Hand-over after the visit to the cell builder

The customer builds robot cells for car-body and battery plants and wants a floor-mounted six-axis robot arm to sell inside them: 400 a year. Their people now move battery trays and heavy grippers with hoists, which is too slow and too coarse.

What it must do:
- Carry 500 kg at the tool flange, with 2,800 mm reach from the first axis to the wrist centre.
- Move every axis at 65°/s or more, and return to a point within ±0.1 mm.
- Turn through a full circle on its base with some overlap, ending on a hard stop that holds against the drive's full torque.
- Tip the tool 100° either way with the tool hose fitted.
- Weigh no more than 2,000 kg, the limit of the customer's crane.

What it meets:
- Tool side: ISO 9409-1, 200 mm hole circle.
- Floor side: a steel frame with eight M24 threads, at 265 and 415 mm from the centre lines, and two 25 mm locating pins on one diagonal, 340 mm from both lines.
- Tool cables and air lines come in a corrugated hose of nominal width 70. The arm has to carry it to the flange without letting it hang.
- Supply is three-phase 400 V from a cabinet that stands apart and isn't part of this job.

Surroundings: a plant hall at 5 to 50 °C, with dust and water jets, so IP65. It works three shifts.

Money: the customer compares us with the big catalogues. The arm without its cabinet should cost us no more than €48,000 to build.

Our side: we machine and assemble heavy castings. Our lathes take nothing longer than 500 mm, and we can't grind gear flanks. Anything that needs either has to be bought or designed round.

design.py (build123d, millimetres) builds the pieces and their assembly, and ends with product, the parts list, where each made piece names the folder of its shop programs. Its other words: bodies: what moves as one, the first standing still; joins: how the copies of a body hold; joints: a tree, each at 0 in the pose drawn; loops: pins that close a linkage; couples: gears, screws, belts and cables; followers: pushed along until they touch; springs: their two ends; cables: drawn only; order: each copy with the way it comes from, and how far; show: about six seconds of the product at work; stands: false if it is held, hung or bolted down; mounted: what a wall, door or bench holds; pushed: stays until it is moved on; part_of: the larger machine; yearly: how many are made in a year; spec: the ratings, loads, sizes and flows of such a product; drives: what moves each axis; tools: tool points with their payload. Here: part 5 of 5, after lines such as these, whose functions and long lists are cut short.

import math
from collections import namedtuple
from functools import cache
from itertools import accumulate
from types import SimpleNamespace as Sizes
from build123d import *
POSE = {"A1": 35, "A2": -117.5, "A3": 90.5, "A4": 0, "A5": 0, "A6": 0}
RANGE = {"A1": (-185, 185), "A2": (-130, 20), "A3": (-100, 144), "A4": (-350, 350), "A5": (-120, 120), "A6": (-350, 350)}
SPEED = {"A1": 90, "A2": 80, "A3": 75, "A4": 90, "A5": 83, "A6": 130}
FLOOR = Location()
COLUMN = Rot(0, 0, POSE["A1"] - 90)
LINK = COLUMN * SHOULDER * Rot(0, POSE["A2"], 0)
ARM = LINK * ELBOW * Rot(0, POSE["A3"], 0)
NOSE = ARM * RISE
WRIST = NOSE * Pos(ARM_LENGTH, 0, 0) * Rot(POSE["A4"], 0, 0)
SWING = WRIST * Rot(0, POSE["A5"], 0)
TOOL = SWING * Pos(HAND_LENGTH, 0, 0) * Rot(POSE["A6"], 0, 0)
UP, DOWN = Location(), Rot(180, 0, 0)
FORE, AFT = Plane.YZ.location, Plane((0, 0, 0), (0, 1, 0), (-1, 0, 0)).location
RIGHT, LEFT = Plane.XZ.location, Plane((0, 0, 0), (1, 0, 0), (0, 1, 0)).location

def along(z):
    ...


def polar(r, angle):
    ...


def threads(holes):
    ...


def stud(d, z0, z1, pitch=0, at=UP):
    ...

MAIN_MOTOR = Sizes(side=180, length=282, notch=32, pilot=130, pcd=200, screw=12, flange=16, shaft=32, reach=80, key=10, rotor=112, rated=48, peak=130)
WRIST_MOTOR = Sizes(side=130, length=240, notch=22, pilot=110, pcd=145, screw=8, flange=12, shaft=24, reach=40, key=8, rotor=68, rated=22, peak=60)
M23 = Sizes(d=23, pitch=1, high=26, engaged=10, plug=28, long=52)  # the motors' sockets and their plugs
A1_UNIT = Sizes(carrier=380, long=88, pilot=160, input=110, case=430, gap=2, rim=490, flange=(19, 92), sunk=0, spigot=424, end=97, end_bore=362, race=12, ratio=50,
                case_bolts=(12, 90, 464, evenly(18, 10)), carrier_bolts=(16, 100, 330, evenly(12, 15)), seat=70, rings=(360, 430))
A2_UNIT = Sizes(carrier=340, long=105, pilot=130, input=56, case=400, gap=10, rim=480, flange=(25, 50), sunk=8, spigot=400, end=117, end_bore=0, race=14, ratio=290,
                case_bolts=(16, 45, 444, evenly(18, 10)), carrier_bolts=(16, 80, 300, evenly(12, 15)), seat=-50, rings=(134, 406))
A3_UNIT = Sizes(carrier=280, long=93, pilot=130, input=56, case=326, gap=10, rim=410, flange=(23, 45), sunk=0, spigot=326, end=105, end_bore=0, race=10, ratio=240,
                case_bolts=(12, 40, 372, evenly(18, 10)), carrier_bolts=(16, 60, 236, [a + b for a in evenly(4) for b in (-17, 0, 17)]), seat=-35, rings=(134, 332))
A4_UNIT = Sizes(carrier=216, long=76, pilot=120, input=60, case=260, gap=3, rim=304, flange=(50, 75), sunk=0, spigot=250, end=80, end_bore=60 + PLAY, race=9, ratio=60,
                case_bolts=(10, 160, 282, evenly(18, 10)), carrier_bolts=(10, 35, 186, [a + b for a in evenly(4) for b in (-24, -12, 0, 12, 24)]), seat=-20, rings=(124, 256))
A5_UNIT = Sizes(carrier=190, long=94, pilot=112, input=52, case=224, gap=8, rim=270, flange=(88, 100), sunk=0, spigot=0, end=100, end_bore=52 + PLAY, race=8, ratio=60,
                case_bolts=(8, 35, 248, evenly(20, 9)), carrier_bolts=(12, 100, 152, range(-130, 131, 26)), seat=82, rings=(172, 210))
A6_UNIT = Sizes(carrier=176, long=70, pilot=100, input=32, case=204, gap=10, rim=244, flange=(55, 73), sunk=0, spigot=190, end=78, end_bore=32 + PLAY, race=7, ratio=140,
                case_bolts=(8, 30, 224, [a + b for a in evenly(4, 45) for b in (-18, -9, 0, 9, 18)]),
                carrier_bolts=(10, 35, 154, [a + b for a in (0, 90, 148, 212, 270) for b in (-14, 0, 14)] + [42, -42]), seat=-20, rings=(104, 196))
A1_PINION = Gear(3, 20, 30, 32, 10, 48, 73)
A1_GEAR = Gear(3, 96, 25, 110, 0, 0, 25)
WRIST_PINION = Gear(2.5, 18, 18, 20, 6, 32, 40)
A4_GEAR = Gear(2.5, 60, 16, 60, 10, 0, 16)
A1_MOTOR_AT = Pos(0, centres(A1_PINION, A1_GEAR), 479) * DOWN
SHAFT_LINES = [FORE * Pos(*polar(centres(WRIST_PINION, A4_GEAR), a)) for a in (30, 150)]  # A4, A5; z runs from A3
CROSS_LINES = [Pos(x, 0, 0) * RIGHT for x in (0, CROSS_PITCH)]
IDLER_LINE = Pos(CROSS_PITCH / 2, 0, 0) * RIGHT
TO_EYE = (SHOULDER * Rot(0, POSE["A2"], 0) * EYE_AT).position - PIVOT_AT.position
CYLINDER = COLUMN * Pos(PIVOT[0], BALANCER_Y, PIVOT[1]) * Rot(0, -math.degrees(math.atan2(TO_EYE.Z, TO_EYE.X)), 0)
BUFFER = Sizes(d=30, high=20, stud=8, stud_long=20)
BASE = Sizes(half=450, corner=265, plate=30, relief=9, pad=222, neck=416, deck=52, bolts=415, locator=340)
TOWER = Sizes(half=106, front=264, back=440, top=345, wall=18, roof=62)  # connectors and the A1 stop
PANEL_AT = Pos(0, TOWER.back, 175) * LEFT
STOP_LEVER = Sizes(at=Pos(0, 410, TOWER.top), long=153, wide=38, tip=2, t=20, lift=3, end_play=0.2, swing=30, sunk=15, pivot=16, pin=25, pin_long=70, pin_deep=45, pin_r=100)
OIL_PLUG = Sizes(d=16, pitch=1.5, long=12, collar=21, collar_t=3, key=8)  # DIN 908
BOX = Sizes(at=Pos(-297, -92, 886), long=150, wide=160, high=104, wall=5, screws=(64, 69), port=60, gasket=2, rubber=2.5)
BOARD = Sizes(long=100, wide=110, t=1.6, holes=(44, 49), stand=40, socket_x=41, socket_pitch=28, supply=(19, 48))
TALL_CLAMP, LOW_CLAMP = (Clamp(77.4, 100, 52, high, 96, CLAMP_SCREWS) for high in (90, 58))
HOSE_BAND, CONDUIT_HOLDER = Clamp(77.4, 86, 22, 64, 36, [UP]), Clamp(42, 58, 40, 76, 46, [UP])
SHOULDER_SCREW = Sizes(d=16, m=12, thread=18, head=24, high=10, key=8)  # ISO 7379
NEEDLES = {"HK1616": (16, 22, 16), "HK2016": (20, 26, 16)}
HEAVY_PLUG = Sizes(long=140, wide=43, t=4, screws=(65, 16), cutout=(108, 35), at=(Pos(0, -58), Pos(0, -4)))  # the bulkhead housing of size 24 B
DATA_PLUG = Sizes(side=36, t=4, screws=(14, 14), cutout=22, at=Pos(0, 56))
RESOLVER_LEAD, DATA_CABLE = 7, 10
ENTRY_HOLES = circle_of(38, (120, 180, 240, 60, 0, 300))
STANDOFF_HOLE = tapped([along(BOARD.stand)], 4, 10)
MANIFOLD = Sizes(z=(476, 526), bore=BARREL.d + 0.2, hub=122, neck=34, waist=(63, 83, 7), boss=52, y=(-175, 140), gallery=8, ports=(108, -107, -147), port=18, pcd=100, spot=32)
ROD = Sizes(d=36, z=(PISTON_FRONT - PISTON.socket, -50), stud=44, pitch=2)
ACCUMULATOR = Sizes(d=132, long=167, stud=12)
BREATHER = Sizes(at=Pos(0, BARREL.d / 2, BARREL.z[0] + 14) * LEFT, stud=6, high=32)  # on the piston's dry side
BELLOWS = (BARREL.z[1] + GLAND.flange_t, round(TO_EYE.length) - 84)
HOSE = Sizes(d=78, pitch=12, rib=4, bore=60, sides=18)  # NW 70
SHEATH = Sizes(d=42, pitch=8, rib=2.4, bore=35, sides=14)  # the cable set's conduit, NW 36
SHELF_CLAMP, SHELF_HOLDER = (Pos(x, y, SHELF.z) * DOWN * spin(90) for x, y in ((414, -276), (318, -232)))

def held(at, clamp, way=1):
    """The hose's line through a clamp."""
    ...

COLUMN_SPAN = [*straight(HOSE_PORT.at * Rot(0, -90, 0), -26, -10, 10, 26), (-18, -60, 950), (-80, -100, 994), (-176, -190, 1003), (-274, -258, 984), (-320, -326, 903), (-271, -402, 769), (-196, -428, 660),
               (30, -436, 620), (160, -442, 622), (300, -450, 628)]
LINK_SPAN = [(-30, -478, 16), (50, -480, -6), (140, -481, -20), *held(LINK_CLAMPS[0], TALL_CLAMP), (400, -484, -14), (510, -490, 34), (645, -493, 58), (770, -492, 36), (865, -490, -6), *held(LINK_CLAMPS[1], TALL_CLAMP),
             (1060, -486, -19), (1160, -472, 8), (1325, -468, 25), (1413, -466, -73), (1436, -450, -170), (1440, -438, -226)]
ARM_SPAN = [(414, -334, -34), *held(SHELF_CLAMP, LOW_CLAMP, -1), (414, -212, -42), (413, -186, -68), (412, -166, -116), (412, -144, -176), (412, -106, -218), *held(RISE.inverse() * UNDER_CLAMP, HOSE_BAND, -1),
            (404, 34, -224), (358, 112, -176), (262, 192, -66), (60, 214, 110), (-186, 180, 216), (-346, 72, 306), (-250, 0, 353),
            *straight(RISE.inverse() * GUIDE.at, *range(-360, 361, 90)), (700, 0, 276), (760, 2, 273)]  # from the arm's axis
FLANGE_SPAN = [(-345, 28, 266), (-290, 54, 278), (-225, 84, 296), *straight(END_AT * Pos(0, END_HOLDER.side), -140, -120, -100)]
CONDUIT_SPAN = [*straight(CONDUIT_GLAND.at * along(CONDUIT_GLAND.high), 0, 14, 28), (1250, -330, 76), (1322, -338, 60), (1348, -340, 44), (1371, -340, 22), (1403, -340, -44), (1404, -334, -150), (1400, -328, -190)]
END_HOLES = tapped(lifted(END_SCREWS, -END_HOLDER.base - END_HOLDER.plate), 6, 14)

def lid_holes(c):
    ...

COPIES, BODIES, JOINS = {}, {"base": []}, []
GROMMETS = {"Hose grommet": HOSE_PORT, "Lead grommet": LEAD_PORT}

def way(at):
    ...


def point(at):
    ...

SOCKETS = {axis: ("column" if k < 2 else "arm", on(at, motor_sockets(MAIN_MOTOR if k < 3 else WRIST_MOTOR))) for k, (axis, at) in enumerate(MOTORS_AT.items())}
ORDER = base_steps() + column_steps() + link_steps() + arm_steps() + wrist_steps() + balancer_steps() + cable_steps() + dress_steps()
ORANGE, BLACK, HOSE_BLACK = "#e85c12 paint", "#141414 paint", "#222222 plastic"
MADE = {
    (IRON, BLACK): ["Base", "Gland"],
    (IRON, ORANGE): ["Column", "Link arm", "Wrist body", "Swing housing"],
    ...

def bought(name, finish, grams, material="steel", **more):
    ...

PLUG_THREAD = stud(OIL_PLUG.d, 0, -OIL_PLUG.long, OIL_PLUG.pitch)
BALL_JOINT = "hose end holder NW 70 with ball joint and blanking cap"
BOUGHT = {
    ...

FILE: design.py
    **{f"Bearing 6008 {part}": bought("ball bearing 6008, 40 x 68 x 15", "steel", 95) for part in ("inner", "outer")},
    **{f"Bearing 16014 {part}": bought("ball bearing 16014, 70 x 110 x 13", "steel", 220) for part in ("inner", "outer")},
    **{f"Needle bearing {size}": bought(f"drawn cup needle bearing {size}", "steel", 20) for size in NEEDLES},
    **{name: bought(f"parallel key DIN 6885 A {name.split()[-1]}", "steel", grams) for name, grams in (("Key 6x6x14", 3.5), ("Key 6x6x20", 5), ("Key 8x7x20", 8))},

    **{name: bought(f"shoulder screw {name.split()[-1]} M12 to ISO 7379, its shoulder case-hardened and ground", "blackened steel", 80, threads=stud(12, 0, -SHOULDER_SCREW.thread)) for name in COPIES if name.startswith("Shoulder")},
    # The floor bolts are 70 long; the 36 mm that go into the frame under the floor are not drawn
    "Floor bolt M24": bought("hexagon bolt M24 into the cell's frame, drawn down to its face", "zinc steel", 255, threads=stud(24, -10, -BASE.plate - 4), hosted=True),
    "Earth bolt M8x16": {"bought": "ISO4017 M8x16", "finish": "zinc steel"},
    "Shim ring": bought("shim ring DIN 988 17 x 24 x 1.8", "steel", 3),
    "Set screw M6x8": {"bought": "ISO4026 M6x8", "finish": "blackened steel"},
    "Dowel 25x70": bought("hardened oversize dowel pin 25.05 x 70", "steel", 265),
    "Circlip 40": bought("circlip DIN 471 40 x 1.75", "blackened steel", 6, "spring steel", flexible=True),
    "Circlip 47": bought("bore circlip DIN 472 47 x 1.75", "blackened steel", 6.5, "spring steel", flexible=True),
    "Circlip 20": bought("circlip DIN 471 20 x 1.2", "blackened steel", 1.3, "spring steel", flexible=True),
    "Thrust washer": bought("thrust washer 20 x 36 x 3", "bronze", 18, "phosphor bronze"),
    "Thrust bearing": bought("needle thrust bearing AXK 2035 with two washers AS 2035, 20 x 35 x 4", "steel", 20),
    "Large mitre gear": bought("mitre gear, module 4, 24 teeth, hardened, bore 40 P7 with keyway", "steel", 720),
    "Small mitre gear": bought("mitre gear, module 4, 15 teeth, hardened, bore 20 P7 with keyway", "steel", 190),
    "Tube seal": bought("shaft seal 90 x 110 x 12 FKM", "black rubber", 45, "rubber FKM"),
    "Support seal": bought("shaft seal 70 x 110 x 8 FKM", "black rubber", 60, "rubber FKM"),
    "Pinion seal": bought("shaft seal 32 x 42 x 7 FKM", "black rubber", 9, "rubber FKM"),
    "Cartridge O-ring": bought("O-ring 66 x 2 FKM", "black rubber", 1.2, "rubber FKM"),
    **{f"Bonded seal M{m}": bought(f"bonded seal M{m}, {m}.7 x {m + 8} x 1.5, nitrile, 400 bar", "zinc steel", 2.5) for m in (OIL_PLUG.d, MANIFOLD.port)},
    "Cable entry": bought("split cable entry 60 mm, for 6 x 7 and 1 x 10 mm, IP65", "black rubber", 80, "rubber EPDM"),
    **{name: bought(f"split grommet {port.d} x {port.bore}", "black rubber", port.d, "rubber EPDM") for name, port in GROMMETS.items()},
    "P-clip 42": bought("P-clip 42 mm, band 15 wide, rubber-lined steel, M6", "zinc steel", 28),
    **{name: bought(f"keyed plug M23, {poles}, IP67", "nickel", 130, "zinc", threads=[stud(M23.d, -M23.engaged, 0, M23.pitch)[0] | {"male": False}])
       for name, poles in (("Power plug", "6 poles, 630 V 30 A"), ("Resolver plug", "12 poles"))},
    "Blanking plug": bought("screw plug DIN 908 M16 x 1.5", ORANGE, 22, threads=PLUG_THREAD),
    "Oil plug": bought("magnetic screw plug DIN 908 M16 x 1.5", ORANGE, 22, threads=PLUG_THREAD),
    "Buffer": bought("stop buffer 30 x 20 M8, polyurethane on a steel plate", "black rubber", 35, "TPU", threads=stud(BUFFER.stud, 0, -BUFFER.stud_long)),
    "Band clamp": bought("worm-drive hose clip 60 to 80", "stainless steel 304", 22, "stainless steel 304"),
    "Standoff M4x40": bought("hexagon standoff M4 x 40, male and female", "brass", 14, "brass C360", threads=stud(4, 0, -8) + threads(STANDOFF_HOLE)),
    "Heavy socket": bought("heavy-duty connector, bulkhead housing 24 B with inserts, 690 V 40 A", "grey paint", 420, "aluminium A380"),
    "Data socket": bought("circular connector M23, 12 poles, square flange", "nickel", 70, "zinc"),
    "Pivot bush": bought("wrapped bush 50 x 55 x 60, PTFE-lined", "bronze", 190),
    "Piston seal": bought("piston seal 65 x 54 x 4.2, 400 bar", "black rubber", 5, "rubber NBR"),
    "Rod seal": bought("rod seal 36 x 46 x 7, 400 bar", "black rubber", 5, "rubber NBR"),
    "Piston O-ring": bought("O-ring 36 x 2 NBR 90", "black rubber", 0.5, "rubber NBR"),
    "Gland O-ring": bought("O-ring 60 x 3 NBR 90", "black rubber", 2, "rubber NBR"),
    "Rod end": bought("heavy-duty rod end M24 x 2, bore 25, 150 kN, with spacer bushes", "blackened steel", 850, threads=stud(24, ROD.z[1], ROD.z[1] - ROD.stud, ROD.pitch)),
    "Bellows": bought("conical bellows 60 / 36, with a clip in its small cuff", "black rubber", 140, "rubber NBR"),
    "Accumulator": bought("diaphragm accumulator 1 L, 400 bar, M18 x 1.5", BLACK, 3600, threads=stud(MANIFOLD.port, 0, -ACCUMULATOR.stud, 1.5)),
    "Fill valve": bought("test and fill coupling M16 x 1.5, 400 bar", "zinc steel", 80, threads=PLUG_THREAD),
    "Breather": bought("sintered breather M8", "zinc steel", 22, threads=stud(8, 0, -BREATHER.stud)),
    "Bursting plug": bought("bursting plug M16 x 1.5, 400 bar", "zinc steel", 22, threads=PLUG_THREAD),
    **{name: bought(f"system clamp for corrugated hose NW 70, lower half, {c.high} high", "black plastic", grams, "PA6-GF30", threads=threads(lid_holes(c)))
       for name, c, grams in (("Hose clamp", TALL_CLAMP, 260), ("Low hose clamp", LOW_CLAMP, 170))},
    "Clamp lid": bought("system clamp for corrugated hose NW 70, upper half", "black plastic", 110, "PA6-GF30"),
    "Hose band": bought("band holder for corrugated hose NW 70", "#3a3a3c plastic", 45, "PA6"),
    "Conduit holder": bought("end holder for corrugated conduit NW 36", "black plastic", 130, "PA6-GF30"),
    "Conduit gland": bought("end fitting with foot for corrugated conduit NW 36", "nickel", 150, "zinc"),
    "Conduit": bought("corrugated conduit NW 36, 0.5 m, with its wear ring", HOSE_BLACK, 185, "TPU"),
    # These four and the three bends among the cables are one hose of 7 m
    **{f"{name} hose": bought(f"corrugated hose NW 70, {metres} m", HOSE_BLACK, round(870 * metres), "TPU") for name, metres in (("Column", 1.4), ("Link", 1.7), ("Arm", 2.7), ("Flange", 0.2))},
    "Hose collar": bought("two-part clamp ring for corrugated hose NW 70", "black plastic", 80, "PA6"),
    **{name: bought("tube clamp 30 mm, in two halves", "#4a4a4e paint", grams, "aluminium 6061-T6") for name, grams in (("Post clamp", 190), ("Post clamp lid", 80))},
    "End holder": bought(BALL_JOINT, "#2c2c2e plastic", 520, "PA6-GF30", threads=threads(END_HOLES)),
    "End cap": bought(BALL_JOINT, "#2c2c2e plastic", 80, "PA6-GF30"),
    "Ball sleeve": bought(BALL_JOINT, "black plastic", 380, "PA6-GF30"),
}


def hinge(name, on_body, at, moves=None, **more):
    return {"name": name, "type": "hinge", "on": on_body, "moves": moves or name, "at": point(at), "axis": way(at), **more}


def couple(follows, drive, ratio, *between, **more):
    return {"follows": follows, "drive": drive, "ratio": ratio, "between": list(between), **more}


CHAIN = ["base", "column", "link arm", "arm", "wrist", "swing", "flange"]
AXES_AT = [FLOOR, LINK * LEFT, ARM * LEFT, WRIST * FORE, SWING * LEFT, TOOL * FORE]
UNITS = dict(zip(POSE, (A1_UNIT, A2_UNIT, A3_UNIT, A4_UNIT, A5_UNIT, A6_UNIT)))
A1_STAGE, WRIST_STAGE = A1_GEAR.teeth / A1_PINION.teeth, A4_GEAR.teeth / WRIST_PINION.teeth
EFFICIENCY = 0.8


def drive(axis, size, copy, stage=1, **more):
    m, gain = {"Main": MAIN_MOTOR, "Wrist": WRIST_MOTOR}[size], UNITS[axis].ratio * stage * EFFICIENCY
    return {"joint": axis, "by": [f"{size} motor stator-{copy}", f"{size} motor rotor-{copy}"], "rated": round(m.rated * gain), "peak": round(m.peak * gain), "speed": SPEED[axis], "brake": True, **more}


def unit_couple(follows, axis, sign):
    return couple(follows, axis, sign * UNITS[axis].ratio, f"{axis} reducer input-1", f"{axis} reducer {'case' if axis in ('A2', 'A5') else 'carrier'}-1", unit=True)


def run(body, frame, *points):
    return [(body, (frame * Pos(*p)).position) for p in points]


def onto(body, socket):
    """The last stretch of a lead, straight into its plug."""
    return run(body, socket * along(M23.long - M23.engaged), (0, 0, 24), (0, 0, 0))


def beside(points, frame, *step):
    shift = (frame * Pos(*step)).position - frame.position
    return [(body, p + shift) for body, p in points]


def cable(d, points, finish="black rubber"):
    ways = [(b[1] - a[1]).normalized() for a, b in zip(points, points[1:])]
    return {"d": d, "finish": finish, "through": [[body, [round(c, 1) for c in p], [round(c, 3) for c in (come + go).normalized()]]
                                                  for (body, p), come, go in zip(points, ways[:1] + ways, ways + ways[-1:])]}


def from_board(x, y, out, hole):
    """From a socket on the resolver board, over the edge that lies toward out, and down through its hole in the cable entry."""
    top, edge, (u, v, _) = BOARD.stand + BOARD.t, Vector(x, y) + Vector(*out) * 18, hole.position
    return run("column", COLUMN * BOX.at, (x, y, top + 5), (x, y, top + 30), (edge.X, edge.Y, top + 30), (edge.X, edge.Y, top - 4), ((edge.X + u) / 2, (edge.Y + v) / 2, 24),
               (u, v, 3), (u, v, -25), (u, v, -62), (90, 10, -160))


def through_base(socket, x, y):
    """From a socket of the panel down the tower, and up through A1 at x and y, where it has room to twist."""
    across, z = (PANEL_AT * socket).position.X, (PANEL_AT * socket).position.Z
    return (run("base", FLOOR, (across, TOWER.back - 16, z), (across, 390, z - 8), (x, 335, max(z - 70, 90)), (x, 300, 78), (x, 230, 52), (x, 110 + y, 62), (x, y + 14, 150), (x, y, 260), (x, y, 470))
            + run("column", COLUMN, (x - 30, y - 20, 600)))


def bend_between(d, before, after):
    """The stretch that flexes between two lengths of hose; it leaves each in line with its end."""
    return cable(d, before[-2:], HOSE_BLACK) | {"through": [cable(d, before[-2:])["through"][1], cable(d, after[:2])["through"][0]]}


# Hose and conduit are pieces where they lie along a link, and are drawn as cables where they bend across a joint
HOSE_RUNS = [run("column", COLUMN, *COLUMN_SPAN), run("link arm", LINK, *LINK_SPAN), run("arm", NOSE, *ARM_SPAN), run("flange", TOOL, *FLANGE_SPAN)]
LOWER_CONDUIT = (run("column", COLUMN, (146, -80, 552), (180, -160, 556), (262, -196, 556), (368, -244, 590))
                 + run("link arm", LINK, (-84, -262, 62), (-4, -262, 50), (80, -268, 68), (220, -282, 40)))
UPPER_CONDUIT, HELD_CONDUIT = run("link arm", LINK, *CONDUIT_SPAN), run("arm", NOSE, *held(SHELF_HOLDER, CONDUIT_HOLDER, -1))
CONDUIT = (LOWER_CONDUIT + run("link arm", LINK, (450, -300, 0), (800, -335, 0), (1020, -312, 18)) + UPPER_CONDUIT + HELD_CONDUIT
           + run("arm", ARM, (334, -176, 66), (352, -140, 0), (352, -112, -48), (342, -66, -62), (329, -18, -41), (328, 6, -38), (328, 30, -38)))
LEADS_OUT = run("column", COLUMN, (90, -10, 720), (146, 25, 757), (150, 60, 760), (150, 100, 760))
TO_THE_REAR = run("arm", ARM, (300, 72, -14), (232, 108, 16), (160, 160, 104), (76, 175, 164), (40, 175, 168), (-100, 175, 168), (-140, 176, 164), (-230, 172, 70))
# Each motor's two leads: the way that they share with others, and their own.
LEAD_WAYS = {
    "A1": (LEADS_OUT, run("column", COLUMN, (150, 200, 770), (140, 330, 760), (70, 400, 720))),
    "A2": (LEADS_OUT, run("column", COLUMN, (158, 170, 768), (200, 270, 785))),
    "A3": (CONDUIT, run("arm", ARM, (292, 62, -62), (170, 36, -112), (30, 24, -136), (-120, 66, -116), (-236, 110, -60))),
    "A4": (CONDUIT + TO_THE_REAR, run("arm", ARM, (-300, 130, 0))),
    "A5": (CONDUIT + TO_THE_REAR, run("arm", ARM, (-280, 50, -6))),
    "A6": (CONDUIT, run("arm", ARM, (322, 66, -14), (292, 118, 26), (296, 166, 92), (350, 200, 140))),
}


def leads(k, axis):
    """A motor's power lead from the base's socket, and its resolver lead from the board."""
    (body, (power, resolver)), (shared, own), (x, y), side = SOCKETS[axis], LEAD_WAYS[axis], polar(16, 60 * k), -1 if k < 3 else 1

    def abreast(r, angle):
        """Its place in the bundle, whose section is turned wherever the bundle turns."""
        points, across = [], Vector(0.6, 0.1, 0.8)
        for (on_body, p), (_, before), (_, after) in zip(shared, shared[:1] + shared, shared[1:] + shared[-1:]):
            ahead = (after - before).normalized()
            across = (across - ahead * across.dot(ahead)).normalized()
            points.append((on_body, p + across.rotate(Axis((0, 0, 0), ahead), angle) * r))
        return points

    return [cable(15 if k < 3 else 12, through_base(HEAVY_PLUG.at[0] * Pos(16 * k - 40, 0), x - 12, y) + abreast(10, 90 * k) + own + onto(body, power)),
            cable(RESOLVER_LEAD, from_board(side * BOARD.socket_x, BOARD.socket_pitch * (1 - k % 3), (side, 0), ENTRY_HOLES[k]) + abreast(15.5, 90 * k + 45)
                  + beside(own, COLUMN if k < 2 else ARM, 0, 0, -13) + onto(body, resolver))]


product = {
    "name": "Six-axis arm, 500 kg at 2800 mm",
    "yearly": 400,
    "pieces": {**{name: {"folder": name.lower().replace(" ", "_"), "material": material, "finish": finish} for (material, finish), names in MADE.items() for name in names}, **BOUGHT},
    "bodies": BODIES,
    "joins": JOINS,
    "joints": [
        # The ranges are the bare robot's. With the tool hose on, the controller is set to keep the post off the sleeve (A5 past -92 with A6 at 0) and the hose from winding up.
        # Past -50 on A5 the hose's last length lies on the sleeve, and gives way.
        *(hinge(axis, on_body, at, moves, range=[end - POSE[axis] for end in RANGE[axis]]) for axis, on_body, moves, at in zip(POSE, CHAIN, CHAIN[1:], AXES_AT)),
        hinge("stop lever", "base", STOP_LEVER.at, range=[-STOP_LEVER.swing, STOP_LEVER.swing]),
        hinge("A1 input", "column", FLOOR), hinge("A1 motor", "column", COLUMN * A1_MOTOR_AT * DOWN),
        hinge("A2 motor", "column", LINK * LEFT), hinge("A3 motor", "arm", ARM * LEFT),
        hinge("A4 input", "arm", WRIST * FORE), hinge("A4 motor", "arm", NOSE * SHAFT_LINES[0]),
        hinge("A5 input", "wrist", WRIST * LEFT), hinge("A5 tube", "wrist", WRIST * FORE),
        hinge("A5 pinion spacer", "arm", NOSE * SHAFT_LINES[1]), hinge("A5 motor", "A5 pinion spacer", NOSE * SHAFT_LINES[1]),
        hinge("A6 input", "swing", TOOL * FORE), hinge("second cross shaft", "swing", SWING * CROSS_LINES[1] * DOWN), hinge("idler", "swing", SWING * IDLER_LINE * DOWN),
        hinge("first cross shaft", "swing", SWING * LEFT), hinge("A6 thrust washer", "wrist", WRIST * FORE), hinge("A6 motor", "A6 thrust washer", WRIST * FORE),
        hinge("cylinder", "column", CYLINDER * LEFT),
        {"name": "rod", "type": "slide", "on": "cylinder", "moves": "rod", "at": point(CYLINDER), "axis": way(CYLINDER * FORE)},
    ],
    "loops": [{"between": ["rod", "link arm"], "at": point(CYLINDER * Pos(TO_EYE.length, 0, 0)), "axis": way(LINK * LEFT)}],
    "couples": [
        unit_couple("A1 input", "A1", -1), couple("A1 motor", "A1 input", -A1_STAGE, "A1 pinion-1", "Centre gear-1"),
        unit_couple("A2 motor", "A2", -1), unit_couple("A3 motor", "A3", 1),
        unit_couple("A4 input", "A4", 1), couple("A4 motor", "A4 input", -WRIST_STAGE, "Wrist pinion-1", "A4 gear-1"),
        unit_couple("A5 input", "A5", -1), couple("A5 tube", "A5 input", 1, "Large mitre gear-1", "Large mitre gear-2"),
        couple("A5 pinion spacer", "A4", -WRIST_STAGE, "Wrist pinion-2", "A5 gear-1"), couple("A5 motor", "A5 tube", -WRIST_STAGE, "Wrist pinion-2", "A5 gear-1"),
        unit_couple("A6 input", "A6", 1), couple("second cross shaft", "A6 input", 1, "Small mitre gear-3", "Small mitre gear-4"),
        couple("idler", "second cross shaft", -1, "Idler-1", "Cross gear-2"), couple("first cross shaft", "idler", -1, "Cross gear-1", "Idler-1"),
        couple("A6 thrust washer", "A5", -1, "Small mitre gear-1", "Small mitre gear-2"), couple("A6 motor", "first cross shaft", -1, "Small mitre gear-1", "Small mitre gear-2"),
    ],
    "followers": [{"joint": "stop lever", "between": ["Stop lever-1", "A1 reducer case-1"], "pushed": True}],
    "springs": [{"copy": "Bellows-1", "from": ["cylinder", point(CYLINDER * Pos(BELLOWS[0], 0, 0))], "to": ["rod", point(CYLINDER * Pos(BELLOWS[1], 0, 0))]}],
    "drives": [drive("A1", "Main", 1, A1_STAGE), drive("A2", "Main", 2), drive("A3", "Main", 3), drive("A4", "Wrist", 2, WRIST_STAGE),
               drive("A5", "Wrist", 3, WRIST_STAGE, **{"with": "A4"}), drive("A6", "Wrist", 1, **{"with": "A5"})],
    "tools": [{"on": "Tool flange-1", "at": point(TOOL), "payload_kg": 500}],
    # The cabinet stands apart. It is fed with 3 x 400 V, 63 A, and holds the six servo drives and the two-channel stop circuit, which cuts the drives and the brakes' supply.
    # Motor rail: 0 to 400 V from each drive, 30 A (80 A peak) for A1 to A3 and 15 A (40 A peak) for A4 to A6, by the first heavy socket and one lead to each motor's power plug
    # (4 mm2 and 15 mm across for A1 to A3, 1.5 mm2 and 12 mm for A4 to A6). Each drive trips on its own current.
    # Brake rail: 24 V, 6 A from the cabinet's brake outputs, 1 A to each brake, by two more cores of the same leads.
    # Logic rail: 24 V, 0.3 A, with the serial line, by the data socket and the 10 mm cable to J1 of the resolver board, which has a 1 A fuse and makes its own 5 V and 3.3 V.
    # Each resolver and its winding sensor: one 7 mm lead to J2 to J7 of that board. Earth: 16 mm2 to the bolt on the base, and a core of each power lead
    # to its motor's housing, and by that to column and arm.
    # The tool's supply runs from the second heavy socket through the tool hose to the end holder.
    "cables": [
        *(bend_between(HOSE.d - 2, *pair) for pair in zip(HOSE_RUNS, HOSE_RUNS[1:])), cable(SHEATH.d, LOWER_CONDUIT, HOSE_BLACK), bend_between(SHEATH.d, UPPER_CONDUIT, HELD_CONDUIT),
        *(lead for k, axis in enumerate(POSE) for lead in leads(k, axis)),
        cable(20, through_base(HEAVY_PLUG.at[1], 24, -8) + run("column", COLUMN, (-4, -46, 740)) + sum(HOSE_RUNS, [])),
        cable(DATA_CABLE, through_base(DATA_PLUG.at, 20, 20) + from_board(*BOARD.supply, (0, 1), UP)[::-1]),
    ],
    "order": ORDER,
    "show": [
        {"move": {"A1": -55, "A2": 62, "A3": -6, "A5": 58}, "seconds": 1.6},
        {"move": {"A2": 40, "A3": -12, "A5": 50, "A6": 60}, "seconds": 0.8},
        {"move": {"A1": 45, "A2": 30, "A3": -10, "A4": 70, "A5": -30, "A6": -40}, "seconds": 1.6},
        {"move": {"A2": 78, "A3": -30, "A4": 0, "A5": 40, "A6": 0}, "seconds": 1},
        {"move": {"A1": 0, "A2": 0, "A3": 0, "A5": 0}, "seconds": 1.4},
    ],
    "stands": False,
    "mounted": ["Base-1"],
    "part_of": "robot cell",
    "spec": {"grams": 1750000,
             "volts": 400, "ip": 65, "mates": [["Tool flange-1", "PCD 200"]],
             "loads": [{"on": "Tool flange-1", "newtons": 4905, "way": [0, 0, -1], "at": point(TOOL)}, {"in": "Barrel-1", "bar": 400}]},
}
